# Compact air cylinders, 20 mm and 16 mm bore

## Who needs them
Builders of small packaging, sorting and test machines. They want a double-acting cylinder that bolts straight to the machine, without a bracket, in tight rows.

## Targets (larger / smaller)
- Stroke: 30 / 20 mm, tolerance 0 to +1 mm
- Payload on the machine's own guide: 4.8 / 3.1 kg
- Speed: 50 to 500 mm/s
- Impact energy taken at either end: 0.11 / 0.075 J; the machine stops anything heavier
- Space, rod in: 29 x 45 x 105 / 22 x 36 x 85 mm
- Mass: under 210 / 95 g

## Air and environment
- Filtered, unoiled air, 0.06 to 0.7 MPa; proof 1.05 MPa
- -10 to 60 °C, indoors

## Must fit
- M5 / M4 bolts through the body, 9 / 7 mm behind the front face: upright pair 16 / 12 mm apart, crosswise pair 16 / 14 mm apart, heads below the side faces
- M5 / M4 screws into both ends, 30 / 25 mm apart
- All patterns centred on the rod
- Rod thread M6 / M5, tip 19 / 16 mm ahead of the front face, rod in
- M5 air fittings, both on top
- Customers' 4 mm round magnetic switches, flush in the sides, closing once per pass at 3 mT

## Service and delivery
- Larger: the user can cure a leak at the rod with hand tools
- Smaller: replaced whole. It is sold loose from bins, so its ports arrive closed and open without tools

## Business
- 10,000 of each size a year
- Factory cost: €13 / €11
- We make pneumatic components. New tooling for the pair is capped at €30,000, and assembly has one bench with two people.

**Design reasoning**

**What the air and the stops ask**

The bores fix the thrust. At 0.5 MPa the 20 mm piston pushes 0.5 x 314 = 157 N and the 16 mm one 101 N; at 0.7 MPa it is 220 and 141 N. The payloads weigh about 30% of the 0.5 MPa figures, which leaves force for acceleration and friction.

The stops matter more than the thrust. At 500 mm/s, 4.8 kg carries 0.6 J, far above the 0.11 J asked of the cylinder. The full payload may therefore arrive at √(2 x 0.11 / 4.8) = 0.21 m/s. I estimate the blow at 800 N for the larger size and 490 N for the smaller, and use those for everything between rod and body.

**One block, closed at the front**

A round barrel with a bolted bracket would be light. But the bolts straddle the rod, so the bracket becomes a block anyway, with another joint in the load path. A square barrel with two loose covers needs a second gasket and fastening, and the rod's bushing then sits in a different piece from the bore. I make barrel, front wall and mounting in one block, open only at the rear. Bore and bushing seat are cut from that end in line, and the €13 and €11 aims are served by the missing cover.

The section is constant, so it can be extruded with the switch grooves in it. 10,000 of the larger bodies use about 2 tonnes of section a year, enough to justify a die. A die casting would need a long core, would put the tooling cap at risk, and could leave pores in thin pressure walls. I choose 6063-T6, hard anodised, with the bore honed before coating and polished after it: a hard surface for unoiled air without a liner.

The larger section is 26 x 40 mm. The width leaves 3 mm beside the bore; the height leaves 2.5 mm outside the M5 end threads. The smaller is 20 x 32 mm. In its section the thinnest wall round the bore, 1.7 mm, lies next to a switch groove. At proof pressure the hoop stress there is 1.05 x 8 / 1.7 = 5 MPa.

Length adds up from the rear. For the larger: 5.9 mm to the cover's stop face, 2 mm of bumper, 17.6 mm of piston, 30.5 mm of travel, 2 mm of bumper and an 18 mm front wall make 76 mm. For the smaller, 5.9 + 2 + 14.1 + 20.5 + 2 + 15.5 = 60 mm.

**A crowded front wall**

The front wall holds bushing, mounting holes and rod seal. Upright and crosswise holes lie at the same distance from the front face, so they cross, and only one pair can be used at a time. In the smaller body the upright holes pass 0.65 mm from the rod's clearance hole, which is under pressure: 1.05 x 3.1 / 0.65 is again 5 MPa.

Unoiled air calls for an oil-filled sintered bronze bushing, 5 or 4 mm long. The rod is 303 stainless, 8 or 6 mm, ground. The piston's lands in the bore are its second support. I leave out a separate wear ring for cost, which limits side load at the tip to about 1 N, an estimate to be tested. The payload has its own guide.

The rod seals are bought nitrile U-cups. The larger sits in a closed groove behind a 9 mm mouth, so it can be folded out and renewed. The smaller needs no service, so its seal goes straight into an open pocket, followed by a stainless washer that six stakes in the body's rim hold for life. That saves folding a tiny cup at the bench.

**Ports that miss the seal**

Both M5 ports are on top. The front one drops straight into the very front of the chamber. At the rear, a straight drilling on the port's centre would lie partly under the piston seal once the end stop gives. Moving the port back would run it into the end thread. So the drilling leans back 20 degrees and opens between cover and seal. On the larger body the rear end threads have 7 mm of full thread, against 8 mm in front; 8 mm would leave only 0.02 mm between drilled hole and port, and 7 mm leaves 0.9 mm.

The drillings, 1.5 and 1.2 mm, limit the speed. With a usual M5 valve I estimate 560 mm/s inward for the bare larger rod, its slower direction. With 1.2 mm it would fall below 500.

**Piston, magnet and stops**

The switches need a magnet on the piston, and a ring magnet cannot pass over a full-width land. I split the piston: the rear half carries the seal and the magnet, the front half clamps the magnet. A nut on the rod would take thread cutting, locking and about 3 mm of length. Instead, each half ends in a thin lip swaged into a groove in the rod. Both halves are 6061-T4, softer than T6, so that the lips can flow. On the larger size the two groove faces offer about 20 mm²; the blow puts 800 / 20 = 40 MPa on them, or 88 MPa if the smaller face takes it alone.

The magnet is rubber-bonded ferrite of 0.24 T. I estimate 7 and 10 mT at the switches, with side lobes of 1 and 1.5 mT, so a 3 mT switch closes once. Sintered neodymium, about five times stronger, would lift the side lobes past 3 mT.

Adjustable air cushions would need a sleeve, seal and needle at each end, with only 10 mm of length to spare on the larger size. I use 2 mm moulded urethane rings. Metal meets after 1.2 mm of squeeze; I estimate 0.64 and 0.77 mm at the rated energy. Three slots in each face let air in behind them. Without slots, starting pressure on the larger piston's rear would reach only the area outside the 15 mm ring, 44% of the whole.

**Closing the rear**

A threaded cover costs two fine threads and a locking step. A turned 6061-T6 cover behind a standard snap ring closes in one push. The larger ring bears on about 27 mm² of groove face, so the blow gives 800 / 27 = 30 MPa. The cover's seat is 1 mm larger than the bore, so piston seal and cover gasket pass the ring groove uncompressed, then enter by a 30 degree cone.

Turned pieces suit bar stock at this volume. Bushing, seals, gaskets, magnet, snap ring and nut are bought. There are no cables; the switches bring their own.

**At the bench**

Press the bushing in from the rear and fit the rod seal from the front; on the smaller body, stake the washer. On the rod go gasket, rear piston half, magnet and front half, then both lips are swaged. Add piston seal and bumpers, grease the bore and feed the rod in from the rear. Its thread is smaller than the seal's lips, so it needs no sleeve. Cover, snap ring, leak test and nut follow, then two push-in plugs on the smaller size. To renew the larger rod seal, remove nut and snap ring, push the rod out rearward with the cover ahead of it, and pick the seal out.

**Check against the brief**

- Stroke: 30.5 and 20.5 mm nominal, in the middle of the tolerance; but by my blow estimates the rubber stops give about 0.3 and 0.4 mm in all at 0.7 MPa, which leaves 0.2 and 0.1 mm for the pieces. Their tolerances must be added up, and the travel shortened if they need more; then to be tested under pressure.
- Payload: met on an outside guide at 0.5 MPa, where it weighs 30% of the outward thrust and about 36% of the inward.
- Speed: to be tested at both ends of the range.
- Impact energy: to be tested. At 500 mm/s the allowance covers only about 0.8 and 0.55 kg, the price of having no cushions.
- Space: met, 26 x 40 x 95 and 20 x 32 x 76 mm; plugs raise the smaller to 32.8 mm until removed.
- Mass: met by estimate from volume, 185 and 82 g.
- Proof pressure: 5 MPa in the thin walls, against a yield of about 170 MPa; leak test to be done.
- Starting at 0.06 MPa: to be tested; I estimate 0.039 and 0.047 MPa.
- Unoiled air and -10 to 60 °C: materials chosen for it; cold friction to be tested.
- Bolts, end screws, rod threads and fittings: met as drawn, at the asked threads and spacings and with bolt heads 3 and 2.5 mm below the side faces, but with crossing holes and shorter rear threads on the larger size.
- Switches: they fit flush; single closing to be tested. In touching rows I estimate 2.5 and 3.5 mT from the neighbour's magnet, so the smaller misses: its magnet must be weakened, or a least spacing agreed with the buyer.
- Rod leak repair: met on the larger size, with the cylinder opened from the rear.
- Closed ports on the smaller: the plugs close them; opening by fingernail, at an estimated 12 N, is not shown yet. Pull-out force to be tested, and the stem thinned if it is too high.
- Cost and tooling: not costed. The single block, snap ring, swaged joints and absent wear ring serve them. Pieces, bench time, dies, moulds and swaging tools must be priced before release.
- 10,000 of each with two people: to be tested by timing the bench.

The rod can also turn in its seals; a load that must keep its angle relies on the machine's guide.

design.py (build123d, millimetres) builds the pieces and their assembly, and ends with product, the parts list, where each made piece names the folder of its shop programs. Its other words: bodies: what moves as one, the first standing still; joins: how the copies of a body hold; joints: a tree, each at 0 in the pose drawn; loose: taken away before the rest moves; stops: copies that meet at the end of a range; order: each copy with the way it comes from, and how far; show: about six seconds of the product at work; stands: false if it is held, hung or bolted down; mounted: what a wall, door or bench holds; yearly: how many are made in a year; spec: the ratings, loads, sizes and flows of such a product; drives: what moves each axis; tools: tool points with their payload; tolerances: datums, sizes and fits that matter, by piece.

FILE: design.py
"""Two free-mount compact pneumatic cylinders, double acting, with piston magnet: 20 bore x 30 stroke and 16 bore x 20 stroke.

Every piece but the O-rings is built along X, which points from the rear cover to the rod's tip; the ports look up.
A name that ends in _x is a distance from the body's rear face, with the rod retracted.
"""

from math import cos, pi, radians, sin, tan
from types import SimpleNamespace

from build123d import *


# ---------------------------------------------------------------- sizes of each cylinder
LARGE = SimpleNamespace(
    bore=20, width=26, height=40, length=76,
    stroke=30, front_wall=18,
    groove_pitch=23, groove_depth=5,  # switch grooves
    hole_d=5.5, hole_back=9, upright_pitch=16, side_pitch=16, hole_chamfer=0.5,  # mounting holes for M5, ISO 273 medium
    counterbore_d=9.3, counterbore_depth=8,  # for ISO 4762 M5 heads
    tap_d=5, front_thread=8, tap_pitch=30,  # end taps
    rear_thread=7,  # at 8, the hole under the tap would break into the rear port
    front_port=19, rear_port=12.5, port_offset=3.5,
    air_d=1.5,  # the drillings from the ports, which set the top speed
    rod_d=8, rod_out=19, thread_d=6, thread_length=12, tip_length=14,
    flats=6, flats_length=4.5,  # spanner flats
    nut_flats=10, nut_height=5,  # DIN 934 M6
    boss_d=12.2, boss_x=0.2, boss_chamfer=0.5,  # on the rear cover; a closed DIN 472 ring with the largest lugs, 4.2, passes over it
    ring_groove_d=22, ring_back=2.4, ring_lug=3.1, ring_eye=2,  # DIN 472 21 x 1
    bushing_length=5, land_length=7, bumper_d=15,
    seal_root_d=14, seal_width=2.2, seal_groove=2.5,  # the groove of a stock 20 x 14 pneumatic piston seal
    magnet_d=19, magnet_hole=12, magnet_grams=2.4,
    payload_kg=4.8, impact_joules=0.11,  # ratings
    at=(0, 0), yaw=0, drawn_out=0, ring_turn=4, rod_turn=0,
)
SMALL = SimpleNamespace(
    bore=16, width=20, height=32, length=60,
    stroke=20, front_wall=15.5,
    groove_pitch=18, groove_depth=4.5,  # switch grooves
    hole_d=4.5, hole_back=7, upright_pitch=12, side_pitch=14, hole_chamfer=0.2,  # mounting holes for M4, ISO 273 medium
    counterbore_d=7.6, counterbore_depth=6.5,  # for ISO 4762 M4 heads
    tap_d=4, front_thread=6, rear_thread=6, tap_pitch=25,  # end taps
    front_port=16.5, rear_port=11.5, port_offset=1.5,
    air_d=1.2,  # the drillings from the ports, which set the top speed
    rod_d=6, rod_out=16, thread_d=5, thread_length=11, tip_length=12.5,
    flats=5, flats_length=3,  # spanner flats
    nut_flats=8, nut_height=4,  # DIN 934 M5
    boss_d=8.8, boss_x=1.2, boss_chamfer=0.4,  # on the rear cover; a closed DIN 472 ring with the largest lugs, 3.9, passes over it
    ring_groove_d=17.8, ring_back=2.1, ring_lug=2.8, ring_eye=1.7,  # DIN 472 17 x 1
    bushing_length=4, land_length=5, bumper_d=11.5,
    seal_root_d=11, seal_width=1.6, seal_groove=1.85,  # the groove of a stock 16 x 11 pneumatic piston seal
    magnet_d=15, magnet_hole=9, magnet_grams=1.6,
    payload_kg=3.1, impact_joules=0.075,  # ratings
    at=(-2, -50), yaw=6.5, drawn_out=2, ring_turn=24, rod_turn=90,
)

# ---------------------------------------------------------------- sizes that both share
PITCH = {4: 0.7, 5: 0.8, 6: 1.0}  # ISO 261 coarse
EDGE = 0.3  # broken edges and lead-ins
SMALL_EDGE = 0.2
LEAD_ANGLE = 30  # of the cones and ramps that a seal passes

# Body
CORNER_R = 0.5
GROOVE_D, GROOVE_MOUTH, GROOVE_LIP_R = 4.2, 3.2, 0.4  # C-slot for 4 mm round cylinder switches
PORT_D, PORT_SINK_D = 5, 5.6  # M5 x 0.8 air port
PORT_THREAD = 4.5  # full thread
TAP_LEAD, TAP_ROOM = 1.5, 1.5  # in pitches: a form E bottoming tap's lead beyond the full thread, and the flat-floored hole beyond its tip
AIR_SLANT, AIR_RIM = 20, 0.1  # the rear air drilling leans back, and starts just inside the rim of the port's floor
SEAT_STEP, SEAT_X = 0.5, 3.7  # the cover's seat, from which a cone leads the seals into the bore
FLOOR_R = 0.4
ROD_GAP = 0.2  # on diameter, where the rod passes the front wall
BUSHING_WALL, BUSHING_SUNK, BUSHING_LEAD, BUSHING_PRESS = 1, 2, 0.3, 0.03  # pressed in on a sizing mandrel

ROD_SEAL_WALL, ROD_SEAL_LENGTH, ROD_SEAL_FLARE, ROD_SEAL_LIP, ROD_SEAL_HOLLOW = 1.5, 2.2, 0.15, 0.4, 1
ROD_SEAL_BACK, ROD_SEAL_GROOVE = 1.5, 2.5
MOUTH_GAP = 1  # on diameter, ahead of the seal
RECESS_D, RETAINER_T, RETAINER_PLAY = 10.5, 0.6, 0.15
SPOT_FACE_D, SPOT_FACE_DEPTH = 14, 0.15
STAKES, STAKE_WIDTH, STAKE_BITE, STAKE_REACH = 6, 4, 0.6, 0.5

# Snap ring and rear cover
RING_X = 1.2  # the land between the rear face and the ring
RING_T, RING_GROOVE = 1, 1.1  # DIN 472
RING_TAPER, RING_EYE_ANGLE, RING_EYE_RIM, RING_LUG_WIDTH = 0.5, 42, 0.5, 3.3  # the lugs' outline
FLANGE_PLAY, SPIGOT_PLAY, COVER_END_PLAY = 0.1, 0.08, 0.25
HOLLOW_X, POCKET_X, GASKET_X, COVER_END_X = 3, 5.9, 5, 7.2
HOLLOW_GAP = 0.5  # on diameter, round the piston's hub
POCKET_WALL = 0.8  # under the gasket; the pocket leaves the bumper room to bulge
CORD, CORD_GROOVE, CORD_DEPTH = 1, 1.3, 0.75  # static O-rings, squeezed 25%
COVER_GASKET_STRETCH, PISTON_GASKET_STRETCH = 0.5, 0.2  # on the bore

# Rod, piston, magnet holder and bumpers
ROD_X, ROD_PLAY, ROD_LEAD, PISTON_GASKET_X = 4.2, 0.03, 0.5, 9
NECK_STEP, NECK_R = 0.75, 0.2  # the shoulder on which the piston stops
FLATS_R = 3  # where the spanner flats blend into their ramps
RELIEF_DEPTH = 0.7  # of the pitch: the thread's undercut and the tip's chamfer
LAND_X, PISTON_PLAY = 10.2, 0.1
STROKE_OVER = 0.5  # the middle of the stroke's tolerance, 0 to +1
HUB_WALL, HUB_LENGTH, HOLDER_STEP = 0.9, 1.6, 0.5  # the hub dips freely into the bushing's seat as the bumper gives
LIP_LENGTH, LIP_GROOVE, LIP_DEPTH, LIP_TIP = 1.3, 1.1, 0.5, 0.2  # each lip reaches past its groove in the rod, and is swaged into it
BUMPER_T, BEAD_HEIGHT, BEAD_WIDTH, BEAD_GROOVE = 2, 0.2, 0.5, 0.7
BUMPER_GRIP = 0.25  # on diameter: the bumper is stretched onto its hub
BUMPER_BACKING = 0.5  # on diameter: the step behind it is so much larger
AIR_SLOTS, AIR_SLOT_WIDTH, AIR_SLOT_DEPTH = 3, 1, 0.5  # in each face, so that air reaches the whole piston at the stroke's ends
MAGNET_T, MAGNET_GRIP, MAGNET_NIP = 4, 0.2, 0.1  # the rubber magnet is stretched onto its seat and nipped by the holder
CROWN_SQUEEZE, SEAL_WAIST, SEAL_FOOT = 0.35, 0.6, 0.8  # piston seal; the waist is a share of its width

# Shipping plug: the crests of the M5 port, 4.2 across, bite into its thin tapered stem; a fingernail lifts it with about 12 N
PLUG_D, PLUG_T, PLUG_HOLE = 5.8, 0.8, 3
PLUG_LENGTH, PLUG_ROOT_D, PLUG_TIP_D, PLUG_CONE = 3.5, 4.4, 4.25, 0.5
PLUG_HOLE_END, PLUG_FLOOR = 2.9, 0.7
PLUG_LIFT = 12

# Ratings
RATED_MPA, HIGHEST_MPA, PROOF_MPA, SPEED = 0.5, 0.7, 1.05, 500
MAGNET_TESLA = 0.24  # 7 and 10 mT in the switch grooves, with side lobes of 1 and 1.5: a 3 mT switch closes once, over 8 mm

# ---------------------------------------------------------------- sizes that follow from these
FLANGE_X = RING_X + RING_T
LEAD_SLOPE = tan(radians(LEAD_ANGLE))
SEAT_CONE, POCKET_CONE = SEAT_STEP / LEAD_SLOPE, EDGE / LEAD_SLOPE
COVER_CONE_X = SEAT_X - COVER_END_PLAY
PISTON_X = POCKET_X + BUMPER_T  # the shoulder under the rear bumper
for s in (LARGE, SMALL):
    s.seat_d = s.bore + 2 * SEAT_STEP
    s.floor_x = s.length - s.front_wall
    s.hole_x = s.length - s.hole_back
    s.ports = [(s.rear_port, s.port_offset), (s.length - s.front_port, -s.port_offset)]
    s.rod_hole_d = s.rod_d + ROD_GAP
    s.bushing_d = s.rod_d + 2 * BUSHING_WALL
    s.bushing_x = s.floor_x + BUSHING_SUNK
    s.bushing_end_x = s.bushing_x + s.bushing_length
    s.rod_seal_d = s.rod_d + 2 * ROD_SEAL_WALL
    s.rod_seal_x = s.length - ROD_SEAL_BACK  # the seal's heel
    s.mouth_d = s.rod_d + MOUTH_GAP
    s.tip_x = s.length + s.rod_out
    s.shoulder_x = s.tip_x - s.tip_length
    s.relief_d = s.thread_d - 2 * RELIEF_DEPTH * PITCH[s.thread_d]
    s.hub_d = s.rod_d + 2 * HUB_WALL
    s.neck_d = s.rod_d - 2 * NECK_STEP
    s.step_d = s.bumper_d + BUMPER_BACKING
    s.flange_d = s.seat_d - FLANGE_PLAY
    s.spigot_d = s.bore - SPIGOT_PLAY
    s.gasket_root_d = s.bore - 2 * CORD_DEPTH
    s.cover_gasket_d = s.gasket_root_d - COVER_GASKET_STRETCH
    s.pocket_d = s.gasket_root_d - 2 * POCKET_WALL
    s.piston_gasket_d = s.neck_d - 2 * CORD_DEPTH - PISTON_GASKET_STRETCH
    s.hollow_d = s.hub_d + HOLLOW_GAP
    s.magnet_seat_d = s.magnet_hole + MAGNET_GRIP
    s.land_d = s.bore - PISTON_PLAY
    s.piston_seal_x = LAND_X + s.land_length / 2
    s.magnet_x = LAND_X + s.land_length
    s.butt_x = s.magnet_x + MAGNET_T - MAGNET_NIP  # where the piston meets the rod's shoulder and the magnet holder
    s.travel = s.stroke + STROKE_OVER
    s.holder_x = s.floor_x - s.travel - BUMPER_T  # the shoulder under the front bumper
    s.rod_grooves = [  # start, width, root diameter
        (PISTON_X - HUB_LENGTH - LIP_GROOVE, LIP_GROOVE, s.neck_d - 2 * LIP_DEPTH),
        (PISTON_GASKET_X, CORD_GROOVE, s.neck_d - 2 * CORD_DEPTH),
        (s.holder_x + HUB_LENGTH, LIP_GROOVE, s.rod_d - 2 * LIP_DEPTH),
    ]
    s.retracted, s.extended = -s.drawn_out, s.travel - s.drawn_out
    s.place = Location((*s.at, s.height / 2), (0, 0, s.yaw))


def core_d(thread_d):
    return thread_d - PITCH[thread_d]


def tapped_depth(d, full_thread):
    return full_thread + TAP_LEAD * PITCH[d]


def drilled_depth(d, full_thread):
    return tapped_depth(d, full_thread) + TAP_ROOM * PITCH[d]


def rear_drilling(s):
    """Start on the port's floor, direction and depth of the slanted drilling that opens behind the piston."""
    x, y = s.ports[0]
    z = s.height / 2 - drilled_depth(PORT_D, PORT_THREAD)
    slant, shift = radians(AIR_SLANT), (core_d(PORT_D) - s.air_d) / 2 - AIR_RIM
    return (x - shift, y, z), (-sin(slant), 0, -cos(slant)), (z - s.bore / 2) / cos(slant) + 2 * s.air_d


# ---------------------------------------------------------------- sketches
def half_section(points, rounded=(), radius=0):
    """Half the section of a round piece, from corners (x, diameter); those under `rounded` get the radius."""
    with BuildSketch() as section:
        with BuildLine():
            Polyline([(x, d / 2) for x, d in points], close=True)
        make_face()
        for x, d in rounded:
            fillet(section.vertices().sort_by_distance((x, d / 2, 0))[0], radius)
    return section.sketch


def body_profile(s):
    """The extruded section, with two switch grooves in each side."""
    with BuildSketch() as profile:
        Rectangle(s.width, s.height)
        with GridLocations(s.width - 2 * s.groove_depth + GROOVE_D, s.groove_pitch, 2, 2):
            Circle(GROOVE_D / 2, mode=Mode.SUBTRACT)
        with GridLocations(s.width, s.groove_pitch, 2, 2):
            Rectangle(2 * s.groove_depth - GROOVE_D, GROOVE_MOUTH, mode=Mode.SUBTRACT)
        fillet([v for v in profile.vertices() if abs(v.Y) < s.height / 2 - CORNER_R], GROOVE_LIP_R)
        fillet([v for v in profile.vertices() if abs(v.Y) > s.height / 2 - CORNER_R], CORNER_R)
    return profile.sketch


def tapped_hole(d, full_thread, sink_d):
    """The room of a countersunk blind thread that runs from the origin along +X, as far as the tap's tip goes."""
    tapped, drilled = tapped_depth(d, full_thread), drilled_depth(d, full_thread)
    with BuildPart() as hole:
        revolve(half_section([
            (0, 0), (0, sink_d), ((sink_d - d) / 2, d), (tapped, d), (tapped, core_d(d)), (drilled, core_d(d)), (drilled, 0),
        ]), Axis.X)
    return hole.part


def hub_outline(s, way, hole_d):
    """A bumper's hub, from its shoulder at x = 0 round to the rod."""
    groove, bead_d = (BUMPER_T - BEAD_GROOVE) / 2, s.hub_d - 2 * BEAD_HEIGHT
    return [(way * x, d) for x, d in (
        (0, s.hub_d), (groove, s.hub_d), (groove, bead_d), (groove + BEAD_GROOVE, bead_d), (groove + BEAD_GROOVE, s.hub_d),
        (HUB_LENGTH, s.hub_d), (HUB_LENGTH, hole_d),
    )]


def lip_section(way, hole_d, swaged):
    """The lip on a hub's end: a plain tube as turned, a cone with a bead in the rod's groove once it is swaged."""
    lip_d, root_d = hole_d + 2 * HUB_WALL, hole_d - 2 * LIP_DEPTH
    if swaged:  # the bead fills the groove into its corners
        tip = [(LIP_LENGTH, hole_d + 2 * LIP_TIP), (LIP_LENGTH, hole_d), (LIP_GROOVE, hole_d), (LIP_GROOVE, root_d), (0, root_d)]
    else:
        tip = [(LIP_LENGTH, lip_d), (LIP_LENGTH, hole_d + 2 * SMALL_EDGE), (LIP_LENGTH - SMALL_EDGE, hole_d), (0, hole_d)]
    return half_section([(way * (HUB_LENGTH + x), d) for x, d in [(0, lip_d), *tip]])


# ---------------------------------------------------------------- made pieces
def body(s, staked=False):
    """Barrel, front cover and bracket in one block. Origin: the middle of the rear face."""
    top, seal_start = s.height / 2, s.rod_seal_x - ROD_SEAL_GROOVE
    with BuildPart() as block:
        extrude(Plane.YZ * body_profile(s), s.length, dir=(1, 0, 0))
        with BuildPart(mode=Mode.INTERSECT) as envelope:  # broken edges round both end faces
            with BuildSketch(Plane.YZ):
                RectangleRounded(s.width, s.height, CORNER_R)
            extrude(amount=s.length)
            chamfer(envelope.faces().filter_by(Axis.X).edges(), EDGE)

        # Ring groove, cover seat, bore, bushing seat and rod hole, from the rear
        revolve(half_section([
            (0, 0), (0, s.seat_d + 2 * EDGE), (EDGE, s.seat_d),
            (RING_X, s.seat_d), (RING_X, s.ring_groove_d), (RING_X + RING_GROOVE, s.ring_groove_d), (RING_X + RING_GROOVE, s.seat_d),
            (SEAT_X, s.seat_d), (SEAT_X + SEAT_CONE, s.bore), (s.floor_x, s.bore),
            (s.floor_x, s.bushing_d + 2 * BUSHING_LEAD), (s.floor_x + BUSHING_LEAD, s.bushing_d), (s.bushing_end_x, s.bushing_d),
            (s.bushing_end_x, s.rod_hole_d), (s.length, s.rod_hole_d), (s.length, 0),
        ], [(s.floor_x, s.bore)], FLOOR_R), Axis.X, mode=Mode.SUBTRACT)

        # The rod seal's room, from the front
        rim_x = s.length - SPOT_FACE_DEPTH
        if s is SMALL:
            mouth = [
                (s.rod_seal_x - POCKET_CONE, s.rod_seal_d), (s.rod_seal_x, s.rod_seal_d + 2 * EDGE), (s.rod_seal_x, RECESS_D),
                (rim_x - EDGE, RECESS_D), (rim_x, RECESS_D + 2 * EDGE), (rim_x, SPOT_FACE_D), (s.length, SPOT_FACE_D + 2 * SPOT_FACE_DEPTH),
            ]
        else:
            mouth = [(s.rod_seal_x, s.rod_seal_d), (s.rod_seal_x, s.mouth_d), (s.length - EDGE, s.mouth_d), (s.length, s.mouth_d + 2 * EDGE)]
        revolve(half_section([(seal_start, 0), (seal_start, s.rod_seal_d), *mouth, (s.length, 0)]), Axis.X, mode=Mode.SUBTRACT)

        # Upright mounting holes, chamfered above and below
        for way in (1, -1):
            with Locations(Plane((s.hole_x, 0, way * top), (1, 0, 0), (0, 0, way))), GridLocations(0, s.upright_pitch, 1, 2):
                CounterSinkHole(s.hole_d / 2, s.hole_d / 2 + s.hole_chamfer, s.height, 90)

        # Side mounting holes, counterbored from both sides and chamfered at mouth and floor
        for way in (1, -1):
            with Locations(Plane((s.hole_x, way * s.width / 2, 0), (1, 0, 0), (0, way, 0))), GridLocations(0, s.side_pitch, 1, 2):
                CounterSinkHole(s.counterbore_d / 2, s.counterbore_d / 2 + s.hole_chamfer, s.counterbore_depth, 90)
                with Locations((0, 0, -s.counterbore_depth)):
                    CounterSinkHole(s.hole_d / 2, s.hole_d / 2 + EDGE, s.width / 2, 90)

        # Two taps in each end face
        for x, turn, full_thread in ((0, 0, s.rear_thread), (s.length, 180, s.front_thread)):
            with Locations((x, 0, s.tap_pitch / 2), (x, 0, -s.tap_pitch / 2)):
                add(tapped_hole(s.tap_d, full_thread, s.tap_d + 2 * EDGE), rotation=(0, 0, turn), mode=Mode.SUBTRACT)

        # Air ports and their drillings into the two chambers
        with Locations([(x, y, top) for x, y in s.ports]):
            add(tapped_hole(PORT_D, PORT_THREAD, PORT_SINK_D), rotation=(0, 90, 0), mode=Mode.SUBTRACT)
        with Locations((*s.ports[1], top)):
            Hole(s.air_d / 2, top)
        start, along, depth = rear_drilling(s)
        with BuildSketch(Plane(start, z_dir=along).offset(-s.air_d)):
            Circle(s.air_d / 2)
        extrude(amount=depth + s.air_d, mode=Mode.SUBTRACT)

        # The punch sinks the rim, and the metal flows inward over the seal retainer
        if staked:
            dent = (rim_x - s.rod_seal_x - RETAINER_T) / 2
            for x, outward, inward, mode in ((rim_x, STAKE_BITE, 0, Mode.SUBTRACT), (rim_x - dent, 0, STAKE_REACH, Mode.ADD)):
                with BuildSketch(Plane.YZ.offset(x)):
                    with PolarLocations(RECESS_D / 2, STAKES):
                        Rectangle(4 * STAKE_REACH, STAKE_WIDTH)
                    Circle(RECESS_D / 2 + outward, mode=Mode.INTERSECT)
                    Circle(RECESS_D / 2 - inward, mode=Mode.SUBTRACT)
                extrude(amount=dent, dir=(-1, 0, 0), mode=mode)
    return block.part


def cover(s):
    """Closes the bore. Origin: the middle of the face that bears on the snap ring."""
    outside = [
        (s.boss_x, 0), (s.boss_x, s.boss_d - 2 * s.boss_chamfer), (s.boss_x + s.boss_chamfer, s.boss_d), (FLANGE_X, s.boss_d),
        (FLANGE_X, s.flange_d - 2 * SMALL_EDGE), (FLANGE_X + SMALL_EDGE, s.flange_d), (COVER_CONE_X, s.flange_d), (COVER_CONE_X + SEAT_CONE, s.spigot_d),
        (COVER_END_X - EDGE, s.spigot_d), (COVER_END_X, s.spigot_d - 2 * EDGE), (COVER_END_X, 0),
    ]
    gasket_groove = [(GASKET_X, s.bore), (GASKET_X, s.gasket_root_d), (GASKET_X + CORD_GROOVE, s.gasket_root_d), (GASKET_X + CORD_GROOVE, s.bore)]
    hollow = [
        (COVER_END_X, 0), (COVER_END_X, s.pocket_d + 2 * SMALL_EDGE), (COVER_END_X - SMALL_EDGE, s.pocket_d), (POCKET_X, s.pocket_d),
        (POCKET_X, s.hollow_d), (HOLLOW_X, s.hollow_d), (HOLLOW_X, 0),
    ]
    with BuildPart() as part:
        revolve(Pos(-FLANGE_X) * half_section(outside, [(FLANGE_X, s.boss_d)], FLOOR_R), Axis.X)
        revolve(Pos(-FLANGE_X) * half_section(gasket_groove), Axis.X, mode=Mode.SUBTRACT)
        revolve(Pos(-FLANGE_X) * half_section(hollow, [(POCKET_X, s.pocket_d), (HOLLOW_X, s.hollow_d)], FLOOR_R), Axis.X, mode=Mode.SUBTRACT)
    return part.part


def rod(s):
    """Ground rod with its male thread, spanner flats, the piston's neck and three grooves. Origin: the middle of its rear end."""
    d, neck_d = s.rod_d - ROD_PLAY, s.neck_d - ROD_PLAY
    butt, shoulder, tip = (x - ROD_X for x in (s.butt_x, s.shoulder_x, s.tip_x))
    thread_start, flank = tip - s.thread_length, (s.thread_d - s.relief_d) / 2
    with BuildPart() as part:
        revolve(half_section([
            (0, 0), (0, neck_d - 2 * EDGE), (EDGE, neck_d), (butt, neck_d), (butt, d), (shoulder - ROD_LEAD, d), (shoulder, d - 2 * EDGE),
            (shoulder, s.relief_d), (thread_start, s.relief_d), (thread_start, s.thread_d),
            (tip - flank, s.thread_d), (tip, s.relief_d), (tip, 0),
        ], [(butt, neck_d)], NECK_R), Axis.X)
        for x, width, root_d in s.rod_grooves:
            revolve(Pos(x - ROD_X) * half_section([(0, s.rod_d), (0, root_d), (width, root_d), (width, s.rod_d)]), Axis.X, mode=Mode.SUBTRACT)

        # The flats run out in ramps, which lift the seal's lip as the rod is fed in
        foot, rise = shoulder - s.flats_length, s.rod_d - s.flats
        with BuildSketch():
            add(half_section([
                (shoulder, s.flats), (foot, s.flats), (foot - rise / LEAD_SLOPE, s.flats + 2 * rise), (shoulder, s.flats + 2 * rise),
            ], [(foot, s.flats)], FLATS_R))
            mirror(about=Plane.XZ)
        extrude(amount=s.rod_d / 2, both=True, mode=Mode.SUBTRACT)
    return part.part


def piston(s, swaged=True):
    """Stops on the rod's shoulder; carries the seal, the rear bumper and the magnet. Origin: on the axis, at the bumper's shoulder."""
    land, magnet, butt = (x - PISTON_X for x in (LAND_X, s.magnet_x, s.butt_x))
    half = s.seal_groove / 2
    with BuildPart() as part:
        revolve(half_section([
            *hub_outline(s, -1, s.neck_d)[::-1], (0, s.step_d), (land, s.step_d),
            (land, s.land_d - 2 * EDGE), (land + EDGE, s.land_d), (magnet - EDGE, s.land_d), (magnet, s.land_d - 2 * EDGE),
            (magnet, s.magnet_seat_d), (butt - EDGE, s.magnet_seat_d), (butt, s.magnet_seat_d - 2 * EDGE),
            (butt, s.neck_d + 2 * EDGE), (butt - ROD_LEAD, s.neck_d),
        ]), Axis.X)
        revolve(lip_section(-1, s.neck_d, swaged), Axis.X)
        seal_groove = half_section([(-half, s.bore), (-half, s.seal_root_d), (half, s.seal_root_d), (half, s.bore)])
        revolve(Pos(s.piston_seal_x - PISTON_X) * seal_groove, Axis.X, mode=Mode.SUBTRACT)
    return part.part


def magnet_holder(s, swaged=True):
    """The piston's front half: stops on the piston, nips the magnet and carries the front bumper. Origin: at the bumper's shoulder."""
    butt = s.butt_x - s.holder_x
    with BuildPart() as part:
        revolve(half_section([
            (butt + ROD_LEAD, s.rod_d), (butt, s.rod_d + 2 * EDGE), (butt, s.land_d - 2 * EDGE), (butt + EDGE, s.land_d),
            (-HOLDER_STEP - EDGE, s.land_d), (-HOLDER_STEP, s.land_d - 2 * EDGE), (-HOLDER_STEP, s.step_d), (0, s.step_d),
            *hub_outline(s, 1, s.rod_d),
        ]), Axis.X)
        revolve(lip_section(1, s.rod_d, swaged), Axis.X)
    return part.part


def bumper(s):
    """Urethane end stop, with air slots in both faces; its inner bead snaps into the hub's groove. Origin: its centre."""
    hole_d = s.hub_d - BUMPER_GRIP
    bead_d, root, crest = hole_d - 2 * BEAD_HEIGHT, BEAD_GROOVE / 2, BEAD_WIDTH / 2
    with BuildPart() as part:
        with BuildSketch(Plane.YZ):
            Circle(s.bumper_d / 2)
            Circle(hole_d / 2, mode=Mode.SUBTRACT)
        extrude(amount=BUMPER_T / 2, both=True)
        revolve(half_section([(-root, hole_d), (-crest, bead_d), (crest, bead_d), (root, hole_d)]), Axis.X)

        # The slots of one face lie between those of the other
        for way in (1, -1):
            with BuildSketch(Plane((way * BUMPER_T / 2, 0, 0), (0, way, 0), (way, 0, 0))):
                with PolarLocations(s.bumper_d / 2, AIR_SLOTS):
                    Rectangle(s.bumper_d / 2, AIR_SLOT_WIDTH)
            extrude(amount=-AIR_SLOT_DEPTH, mode=Mode.SUBTRACT)
    return part.part


def make_seal_retainer():
    with BuildPart() as part:
        with BuildSketch(Plane.YZ):
            Circle((RECESS_D - RETAINER_PLAY) / 2)
            Circle(SMALL.mouth_d / 2, mode=Mode.SUBTRACT)
        extrude(amount=RETAINER_T)
    return part.part


def make_port_plug():
    """Origin: the middle of the flange's underside; the stem points along +X."""
    with BuildPart() as part:
        revolve(half_section([
            (-PLUG_T, 0), (-PLUG_T, PLUG_D), (0, PLUG_D), (0, PLUG_ROOT_D + 2 * PLUG_CONE), (PLUG_CONE, PLUG_ROOT_D),
            (PLUG_LENGTH - PLUG_CONE, PLUG_TIP_D), (PLUG_LENGTH, PLUG_TIP_D - 2 * EDGE), (PLUG_LENGTH, 0),
        ], [(-PLUG_T, PLUG_D)], SMALL_EDGE), Axis.X)
        floor = PLUG_LENGTH - PLUG_FLOOR
        revolve(half_section([(-PLUG_T, 0), (-PLUG_T, PLUG_HOLE), (floor, PLUG_HOLE_END), (floor, 0)], [(floor, PLUG_HOLE_END)], FLOOR_R), Axis.X, mode=Mode.SUBTRACT)
    return part.part


# ---------------------------------------------------------------- bought pieces
def bushing(s):
    # The outside is as sold, the bore as it is after pressing in
    with BuildPart() as part:
        with BuildSketch(Plane.YZ):
            Circle((s.bushing_d + BUSHING_PRESS) / 2)
            Circle(s.rod_d / 2, mode=Mode.SUBTRACT)
        extrude(amount=s.bushing_length)
        chamfer(part.edges().filter_by(GeomType.CIRCLE), EDGE)
    return part.part


def rod_seal(s):
    """U-cup with its heel at the origin; the lips flare toward the pressure, into the rod and the groove."""
    inner, outer, end = s.rod_d - 2 * ROD_SEAL_FLARE, s.rod_seal_d + 2 * ROD_SEAL_FLARE, -ROD_SEAL_LENGTH
    with BuildPart() as part:
        revolve(half_section([
            (0, s.rod_d), (0, s.rod_seal_d), (end + ROD_SEAL_HOLLOW, s.rod_seal_d), (end, outer), (end, outer - 2 * ROD_SEAL_LIP),
            (end + ROD_SEAL_HOLLOW, (inner + outer) / 2), (end, inner + 2 * ROD_SEAL_LIP), (end, inner), (end + ROD_SEAL_HOLLOW, s.rod_d),
        ]), Axis.X)
    return part.part


def piston_seal(s):
    """Double-acting ring: a wide foot, recessed flanks that hold grease, and a round crown that presses on the bore."""
    waist, root, crown = SEAL_WAIST * s.seal_width, s.seal_root_d / 2, s.bore / 2 + CROWN_SQUEEZE
    with BuildPart() as part:
        with BuildSketch():
            with Locations((0, root)):
                Rectangle(s.seal_width, SEAL_FOOT, align=(Align.CENTER, Align.MIN))
                Rectangle(waist, crown - root - waist / 2, align=(Align.CENTER, Align.MIN))
            with Locations((0, crown - waist / 2)):
                Circle(waist / 2)
        revolve(axis=Axis.X)
    return part.part


def o_ring(bore):
    """As sold: about Z, with its middle plane at z = 0."""
    with BuildPart() as part:
        Torus((bore + CORD) / 2, CORD / 2)
    return part.part


def magnet(s):
    with BuildPart() as part:
        with BuildSketch(Plane.YZ):
            Circle(s.magnet_d / 2)
            Circle(s.magnet_hole / 2, mode=Mode.SUBTRACT)
        extrude(amount=MAGNET_T)
        chamfer(part.edges().filter_by(GeomType.CIRCLE), SMALL_EDGE)
    return part.part


def snap_ring(s):
    """Internal circlip as it sits in its groove, with the gap between its two plier eyes upward."""
    r = s.ring_groove_d / 2
    eyes = dict(count=2, start_angle=90 - RING_EYE_ANGLE, angular_range=2 * RING_EYE_ANGLE, endpoint=True)
    gap = r * tan(radians(RING_EYE_ANGLE))
    with BuildPart() as part:
        with BuildSketch(Plane.YZ):
            Circle(r)
            with Locations((0, RING_TAPER)):
                Circle(r - s.ring_back + RING_TAPER, mode=Mode.SUBTRACT)
            Polygon((0, 0), (gap, r), (-gap, r), align=None, mode=Mode.SUBTRACT)
            with PolarLocations(r, **eyes):
                RectangleRounded(2 * s.ring_lug, RING_LUG_WIDTH, s.ring_eye / 2)
            Circle(r, mode=Mode.INTERSECT)
            with PolarLocations(r - s.ring_lug + RING_EYE_RIM + s.ring_eye / 2, **eyes):
                Circle(s.ring_eye / 2, mode=Mode.SUBTRACT)
        extrude(amount=RING_T)
    return part.part


def rod_nut(s):
    """Jam nut. It is shipped tight on the rod's shoulder, partly over the relief; in use it runs out on the full thread against the load."""
    corners_d = s.nut_flats / cos(radians(30))
    bevel = (corners_d - s.nut_flats + 2 * EDGE) / 2 * tan(radians(30))
    sink_d, face_d, outer_d = s.thread_d + 2 * EDGE, s.nut_flats - EDGE, corners_d + EDGE
    with BuildPart() as part:
        with BuildSketch(Plane.YZ):
            RegularPolygon(corners_d / 2, 6)
        extrude(amount=s.nut_height)
        revolve(half_section([
            (EDGE, s.thread_d), (0, sink_d), (0, face_d), (bevel, outer_d),
            (s.nut_height - bevel, outer_d), (s.nut_height, face_d), (s.nut_height, sink_d), (s.nut_height - EDGE, s.thread_d),
        ]), Axis.X, mode=Mode.INTERSECT)
    return part.part


# ---------------------------------------------------------------- one function a piece
def make_body_20():
    return body(LARGE)


def make_body_16():
    return body(SMALL, staked=True)


def make_rear_cover_20():
    return cover(LARGE)


def make_rear_cover_16():
    return cover(SMALL)


def make_rod_20():
    return rod(LARGE)


def make_rod_16():
    return rod(SMALL)


def make_piston_20():
    return piston(LARGE)


def make_piston_16():
    return piston(SMALL)


def make_magnet_holder_20():
    return magnet_holder(LARGE)


def make_magnet_holder_16():
    return magnet_holder(SMALL)


def make_bumper_20():
    return bumper(LARGE)


def make_bumper_16():
    return bumper(SMALL)


def make_bushing_20():
    return bushing(LARGE)


def make_bushing_16():
    return bushing(SMALL)


def make_rod_seal_20():
    return rod_seal(LARGE)


def make_rod_seal_16():
    return rod_seal(SMALL)


def make_piston_seal_20():
    return piston_seal(LARGE)


def make_piston_seal_16():
    return piston_seal(SMALL)


def make_piston_gasket_20():
    return o_ring(LARGE.piston_gasket_d)


def make_piston_gasket_16():
    return o_ring(SMALL.piston_gasket_d)


def make_cover_gasket_20():
    return o_ring(LARGE.cover_gasket_d)


def make_cover_gasket_16():
    return o_ring(SMALL.cover_gasket_d)


def make_magnet_20():
    return magnet(LARGE)


def make_magnet_16():
    return magnet(SMALL)


def make_snap_ring_20():
    return snap_ring(LARGE)


def make_snap_ring_16():
    return snap_ring(SMALL)


def make_rod_nut_20():
    return rod_nut(LARGE)


def make_rod_nut_16():
    return rod_nut(SMALL)


# ---------------------------------------------------------------- assembly
def on_axis(s, x, turn=0):
    return s.place * Location((x, 0, 0), (turn, 0, 0))


def on_rod(s, x, turn=0):
    return on_axis(s, x + s.drawn_out, turn)


def in_groove(place):
    return place * Location((CORD_GROOVE / 2, 0, 0), (0, 90, 0))


def in_port(s, port):
    return s.place * Location((*port, s.height / 2), (0, 90, 0))


if __name__ == "__main__":
    bumper_20, bumper_16, port_plug = make_bumper_20(), make_bumper_16(), make_port_plug()
    assembly = Compound(children=[
        on_axis(LARGE, 0) * make_body_20(),  # Body 20-1
        on_axis(LARGE, LARGE.bushing_x) * make_bushing_20(),  # Bushing 20-1
        on_axis(LARGE, LARGE.rod_seal_x) * make_rod_seal_20(),  # Rod seal 20-1
        on_axis(LARGE, FLANGE_X) * make_rear_cover_20(),  # Rear cover 20-1
        in_groove(on_axis(LARGE, GASKET_X)) * make_cover_gasket_20(),  # Cover gasket 20-1
        on_axis(LARGE, RING_X, LARGE.ring_turn) * make_snap_ring_20(),  # Snap ring 20-1
        on_rod(LARGE, ROD_X, LARGE.rod_turn) * make_rod_20(),  # Rod 20-1
        in_groove(on_rod(LARGE, PISTON_GASKET_X)) * make_piston_gasket_20(),  # Piston gasket 20-1
        on_rod(LARGE, PISTON_X) * make_piston_20(),  # Piston 20-1
        on_rod(LARGE, LARGE.piston_seal_x) * make_piston_seal_20(),  # Piston seal 20-1
        on_rod(LARGE, LARGE.magnet_x) * make_magnet_20(),  # Magnet 20-1
        on_rod(LARGE, LARGE.holder_x) * make_magnet_holder_20(),  # Magnet holder 20-1
        on_rod(LARGE, PISTON_X - BUMPER_T / 2) * bumper_20,  # Bumper 20-1
        on_rod(LARGE, LARGE.holder_x + BUMPER_T / 2) * bumper_20,  # Bumper 20-2
        on_rod(LARGE, LARGE.shoulder_x) * make_rod_nut_20(),  # Rod nut 20-1
        on_axis(SMALL, 0) * make_body_16(),  # Body 16-1
        on_axis(SMALL, SMALL.bushing_x) * make_bushing_16(),  # Bushing 16-1
        on_axis(SMALL, SMALL.rod_seal_x) * make_rod_seal_16(),  # Rod seal 16-1
        on_axis(SMALL, FLANGE_X) * make_rear_cover_16(),  # Rear cover 16-1
        in_groove(on_axis(SMALL, GASKET_X)) * make_cover_gasket_16(),  # Cover gasket 16-1
        on_axis(SMALL, RING_X, SMALL.ring_turn) * make_snap_ring_16(),  # Snap ring 16-1
        on_rod(SMALL, ROD_X, SMALL.rod_turn) * make_rod_16(),  # Rod 16-1
        in_groove(on_rod(SMALL, PISTON_GASKET_X)) * make_piston_gasket_16(),  # Piston gasket 16-1
        on_rod(SMALL, PISTON_X) * make_piston_16(),  # Piston 16-1
        on_rod(SMALL, SMALL.piston_seal_x) * make_piston_seal_16(),  # Piston seal 16-1
        on_rod(SMALL, SMALL.magnet_x) * make_magnet_16(),  # Magnet 16-1
        on_rod(SMALL, SMALL.holder_x) * make_magnet_holder_16(),  # Magnet holder 16-1
        on_rod(SMALL, PISTON_X - BUMPER_T / 2) * bumper_16,  # Bumper 16-1
        on_rod(SMALL, SMALL.holder_x + BUMPER_T / 2) * bumper_16,  # Bumper 16-2
        on_rod(SMALL, SMALL.shoulder_x) * make_rod_nut_16(),  # Rod nut 16-1
        on_axis(SMALL, SMALL.rod_seal_x) * make_seal_retainer(),  # Seal retainer-1
        *[in_port(SMALL, port) * port_plug for port in SMALL.ports],  # Port plug
    ])


# ---------------------------------------------------------------- product
def spot(s, x, y=0, z=0):
    """A point of a cylinder, in the product's frame."""
    return list((s.place * Pos(x, y, z)).position)


def forward(s, way=1):
    return [way * cos(radians(s.yaw)), way * sin(radians(s.yaw)), 0]


def thrust(s, mpa):
    return round(mpa * pi * s.bore ** 2 / 4)


def pieces(s):
    n = s.bore
    nitrile = {"material": "rubber NBR", "finish": "black rubber"}
    return {
        f"Body {n}": {"folder": f"body_{n}", "material": "aluminium 6063-T6", "finish": "anodised aluminium", "set": s is SMALL},
        f"Rear cover {n}": {"folder": f"rear_cover_{n}", "material": "aluminium 6061-T6", "finish": "aluminium"},
        f"Rod {n}": {"folder": f"rod_{n}", "material": "stainless steel 303", "finish": "stainless steel"},
        f"Piston {n}": {"folder": f"piston_{n}", "material": "aluminium 6061-T4", "finish": "aluminium", "set": True},
        f"Magnet holder {n}": {"folder": f"magnet_holder_{n}", "material": "aluminium 6061-T4", "finish": "aluminium", "set": True},
        f"Bumper {n}": {"folder": f"bumper_{n}", "material": "TPU", "finish": "#d9b25f plastic"},
        f"Bushing {n}": {"bought": f"oil-filled sintered bronze bushing {s.rod_d} x {s.bushing_d} x {s.bushing_length}", "material": "sintered bronze", "finish": "bronze"},
        f"Rod seal {n}": {"bought": f"pneumatic U-cup rod seal {s.rod_d} x {s.rod_seal_d:g} x {ROD_SEAL_LENGTH}, NBR", **nitrile},
        f"Piston seal {n}": {"bought": f"double-acting pneumatic piston seal {n} x {s.seal_root_d} x {s.seal_width}, NBR 70 Shore A", **nitrile},
        f"Piston gasket {n}": {"bought": f"ORING {s.piston_gasket_d:g}x{CORD}", **nitrile},
        f"Cover gasket {n}": {"bought": f"ORING {s.cover_gasket_d:g}x{CORD}", **nitrile},
        f"Magnet {n}": {"bought": f"NBR-bonded ferrite piston magnet {s.magnet_d} x {s.magnet_hole} x {MAGNET_T}, axial, Br {MAGNET_TESLA} T", **nitrile, "grams": s.magnet_grams},
        f"Snap ring {n}": {"bought": f"internal circlip DIN 472 {s.seat_d:g} x {RING_T}, phosphated", "material": "spring steel", "finish": "blackened steel", "flexible": True},
        f"Rod nut {n}": {"bought": f"hexagon nut DIN 934 M{s.thread_d}, nickel-plated", "material": "cold-heading steel C10C", "finish": "nickel",
                         "threads": [{"male": False, "d": s.thread_d, "pitch": PITCH[s.thread_d], "from": [0, 0, 0], "to": [s.nut_height, 0, 0]}]},
    }


def copies(s, *names):
    return [f"{name} {s.bore}-1" for name in names]


def moving(s):
    return copies(s, "Rod", "Piston gasket", "Piston", "Piston seal", "Magnet", "Magnet holder", "Rod nut", "Bumper") + [f"Bumper {s.bore}-2"]


def joins(s):
    return [
        [*copies(s, "Bushing", "Body"), "press"],
        [*copies(s, "Piston", "Rod"), "crimp"],  # swaged all round while it is pressed on the rod's shoulder
        [*copies(s, "Magnet holder", "Rod"), "crimp"],  # swaged all round while it is pressed on the piston
        [*copies(s, "Snap ring", "Body"), "snap"],
    ]


def stops(s):
    return [
        {"joint": f"stroke {s.bore}", "at": s.retracted, "between": copies(s, "Bumper", "Rear cover")},
        {"joint": f"stroke {s.bore}", "at": s.extended, "between": [f"Bumper {s.bore}-2", f"Body {s.bore}-1"]},
    ]


def diameter(x, d, size, **more):
    return {"at": [x, 0, d / 2], "size": size, **more}


def step_face(x, d, place=0.05):
    return {"at": [x, 0, d / 2], "place": place}


def tolerances(s):
    """The faces that seal, guide and set the stroke, in each piece's own coordinates. The sizes hold after coating."""
    def drawing(axis, *features, seat=None):
        return {"general": "ISO 2768-mK", "datums": [seat, axis["at"]] if seat else [axis["at"]], "features": [axis, *features]}

    n = s.bore
    piston_groove, gasket_groove, holder_groove = [(x - ROD_X + width / 2, root_d) for x, width, root_d in s.rod_grooves]
    lip_grooves = (piston_groove, holder_groove)
    hub_x, butt_r, bumper_ring_d = (BUMPER_T - BEAD_GROOVE) / 4, (s.rod_d + s.magnet_seat_d) / 4, (s.hub_d + s.bumper_d) / 2
    return {
        f"Body {n}": drawing(
            diameter(s.floor_x / 2, s.bore, "H8", ra=0.4),
            diameter(s.bushing_x + s.bushing_length / 2, s.bushing_d, "H7", position=0.03),
            diameter(s.rod_seal_x - ROD_SEAL_GROOVE / 2, s.rod_seal_d, "H9", position=0.08, ra=1.6),
            diameter((FLANGE_X + SEAT_X) / 2, s.seat_d, "H9"),
            diameter(RING_X + RING_GROOVE / 2, s.ring_groove_d, "H11"),
            step_face(RING_X, (s.seat_d + s.ring_groove_d) / 2),
            step_face(s.floor_x, s.bumper_d, 0.1),
            seat=[s.length / 2, 0, -s.height / 2],
        ),
        f"Rear cover {n}": drawing(
            diameter((GASKET_X + CORD_GROOVE + COVER_END_X - EDGE) / 2 - FLANGE_X, s.spigot_d, "js8"),
            diameter(GASKET_X + CORD_GROOVE / 2 - FLANGE_X, s.gasket_root_d, "js9", ra=1.6),
            diameter((COVER_CONE_X - FLANGE_X) / 2, s.flange_d, "js9"),
            diameter((s.boss_x - FLANGE_X) / 2, s.boss_d, "js11"),
            step_face(POCKET_X - FLANGE_X, bumper_ring_d),
            step_face(HOLLOW_X - FLANGE_X, s.neck_d / 2),
        ),
        f"Rod {n}": drawing(
            *[diameter(x - ROD_X, s.rod_d - ROD_PLAY, "h7", ra=0.2) for x in (s.floor_x, s.holder_x)],
            diameter(s.magnet_x - ROD_X, s.neck_d - ROD_PLAY, "js8", position=0.03),
            diameter(*gasket_groove, "js9", ra=1.6),
            *[diameter(x, root_d, "js11") for x, root_d in lip_grooves],
            *[step_face(x - LIP_GROOVE / 2, root_d + LIP_DEPTH) for x, root_d in lip_grooves],
            step_face(s.butt_x - ROD_X, s.rod_d - NECK_STEP),
        ),
        f"Piston {n}": drawing(
            diameter(LAND_X - PISTON_X, s.neck_d, "H7", ra=1.6),
            *[diameter(x - PISTON_X, s.land_d, "js8", position=0.03, ra=0.8) for x in (LAND_X + 2 * EDGE, s.magnet_x - 2 * EDGE)],
            diameter(s.piston_seal_x - PISTON_X, s.seal_root_d, "js9", ra=1.6),
            diameter(s.magnet_x + MAGNET_T / 2 - PISTON_X, s.magnet_seat_d, "js10"),
            diameter(-hub_x, s.hub_d, "js10"),
            step_face(s.magnet_x - PISTON_X, s.step_d),
            step_face(0, bumper_ring_d),
            seat=[s.butt_x - PISTON_X, 0, butt_r],
        ),
        f"Magnet holder {n}": drawing(
            diameter(0, s.rod_d, "H7"),
            diameter((s.butt_x - s.holder_x) / 2, s.land_d, "js8", position=0.03, ra=0.8),
            diameter(hub_x, s.hub_d, "js10"),
            step_face(0, bumper_ring_d),
            seat=[s.butt_x - s.holder_x, 0, butt_r],
        ),
    }


def order(s):
    n, front, rear, near = s.bore, forward(s), forward(s, -1), s.bore
    return [
        {"put": copies(s, "Body"), "from": [0, 0, 1], "travel": s.length},
        {"put": copies(s, "Bushing"), "from": rear, "travel": s.length},
        {"put": copies(s, "Rod seal"), "from": front, "travel": near},  # on the large cylinder it is folded through the mouth
        *([{"put": ["Seal retainer-1"], "from": front, "travel": near}] if s is SMALL else []),
        {"group": f"piston rod {n}", "steps": [
            {"put": copies(s, "Rod")},  # gaskets, piston seal and bumpers are stretched on over cones
            {"put": copies(s, "Piston gasket"), "from": rear, "travel": near},
            {"put": copies(s, "Piston"), "from": rear, "travel": s.butt_x},
            {"put": copies(s, "Magnet"), "from": front, "travel": s.tip_x},
            {"put": copies(s, "Magnet holder"), "from": front, "travel": s.tip_x},
            {"put": copies(s, "Piston seal"), "from": rear, "travel": near},
            {"put": [f"Bumper {n}-1"], "from": rear, "travel": near},
            {"put": [f"Bumper {n}-2"], "from": front, "travel": s.tip_x},
        ]},
        {"put": [f"@piston rod {n}"], "from": rear, "travel": s.tip_x + near},  # greased; the thread passes clear of the seal's lip
        {"group": f"cover {n}", "steps": [
            {"put": copies(s, "Rear cover")},
            {"put": copies(s, "Cover gasket"), "from": front, "travel": near},
        ]},
        {"put": [f"@cover {n}"], "from": rear, "travel": near},
        {"put": copies(s, "Snap ring"), "from": rear, "travel": near},  # held shut by pliers on its way in
        {"put": copies(s, "Rod nut"), "from": front, "travel": near},
    ]


BOTH = (LARGE, SMALL)
PLUGS = {"rear plug": "Port plug-1", "front plug": "Port plug-2"}

# Supply: filtered air, 0.06 to 0.7 MPa, from the user's 5/2 valve; the rear port extends, the front port retracts.
# There is no electric part: the piston's magnet works switches that the user slides into the side grooves.
product = {
    "name": "Free-mount compact pneumatic cylinders, 20 x 30 and 16 x 20",
    "yearly": 10000,
    "pieces": {
        **pieces(LARGE),
        **pieces(SMALL),
        "Seal retainer": {"folder": "seal_retainer", "material": "stainless steel 304", "finish": "stainless steel"},
        "Port plug": {"folder": "port_plug", "material": "LDPE", "finish": "#3f82ee plastic"},
    },
    "bodies": {
        "frame": ["Body 20-1", "Body 16-1"],  # two separate cylinders that both stand still
        **{f"rod {s.bore}": moving(s) for s in BOTH},
        **{name: [copy] for name, copy in PLUGS.items()},
    },
    "joins": [*joins(LARGE), *joins(SMALL), ["Body 16-1", "Seal retainer-1", "stake"]],
    "joints": [
        # Each rod can also be turned about its axis against the seals' friction
        *[{"name": f"stroke {s.bore}", "type": "slide", "on": "frame", "moves": f"rod {s.bore}", "at": spot(s, s.bushing_x), "axis": forward(s), "range": [s.retracted, s.extended]} for s in BOTH],
        # The shipping plugs are pulled out before the air lines go on.
        *[{"name": f"pull {name}", "type": "slide", "on": "frame", "moves": name, "at": spot(SMALL, *port, SMALL.height / 2), "axis": [0, 0, 1], "range": [0, PLUG_LIFT], "loose": True}
          for name, port in zip(PLUGS, SMALL.ports)],
    ],
    "stops": [*stops(LARGE), *stops(SMALL)],
    # The ratings are those of the outward stroke; inward the rods pull 132 and 86 N at 0.5 MPa
    "drives": [{"joint": f"stroke {s.bore}", "by": copies(s, "Body", "Piston"), "rated": thrust(s, RATED_MPA), "peak": thrust(s, HIGHEST_MPA), "speed": SPEED, "brake": False} for s in BOTH],
    # The payload weighs 30% of the rated thrust, and runs on the user's guide.
    # The bumpers take "impact_joules" at 0.7 MPa: the whole payload at 210 mm/s, or 0.8 and 0.55 kg at 500 mm/s. More needs outside stops.
    "tools": [{"on": f"Rod {s.bore}-1", "at": spot(s, s.tip_x + s.drawn_out), "payload_kg": s.payload_kg} for s in BOTH],
    "order": [*order(LARGE), *order(SMALL), {"put": list(PLUGS.values()), "from": [0, 0, 1], "travel": PLUG_LIFT}],
    "show": [
        {"move": {"pull rear plug": PLUG_LIFT, "pull front plug": PLUG_LIFT}, "seconds": 0.8},
        {"move": {"stroke 20": LARGE.extended}, "seconds": 0.8},
        {"move": {"stroke 16": SMALL.extended}, "seconds": 0.7},
        {"move": {"stroke 20": 0}, "seconds": 0.8},
        {"move": {"stroke 16": SMALL.retracted}, "seconds": 0.7},
        {"move": {"stroke 20": LARGE.extended, "stroke 16": SMALL.extended}, "seconds": 0.7},
        {"move": {"stroke 20": 0, "stroke 16": 0}, "seconds": 0.7},
        {"move": {"pull rear plug": 0, "pull front plug": 0}, "seconds": 0.8},
    ],
    "tolerances": {**tolerances(LARGE), **tolerances(SMALL)},
    "stands": False,  # each stands on its underside by itself, but works only bolted to a machine
    "mounted": ["Body 20-1", "Body 16-1"],
    "spec": {
        "grams": 267,  # an estimate for the pair from their volumes, 185 and 82
        "celsius": [-10, 60],
        "impact_joules": {f"stroke {s.bore}": s.impact_joules for s in BOTH},
        "mates": [[copy, thread] for s in BOTH for copy, thread in ((f"Body {s.bore}-1", f"M{PORT_D}"), (f"Rod {s.bore}-1", f"M{s.thread_d}"))],
        "loads": [load for s in BOTH for load in (
            {"in": f"Body {s.bore}-1", "bar": 10 * PROOF_MPA},
            {"joint": f"stroke {s.bore}", "newtons": thrust(s, HIGHEST_MPA)},
        )],
        "flows": [  # from each port into its own chamber, and back the same way to exhaust
            {"of": "air", "bar": 10 * HIGHEST_MPA, "in": spot(s, *port, s.height / 2 - PORT_THREAD), "out": spot(s, x, 0, (s.step_d + s.bore) / 4), "bore": 1}
            for s in BOTH for port, x in zip(s.ports, ((COVER_END_X + LAND_X) / 2, s.floor_x - BUMPER_T / 2))
        ],
    },
}
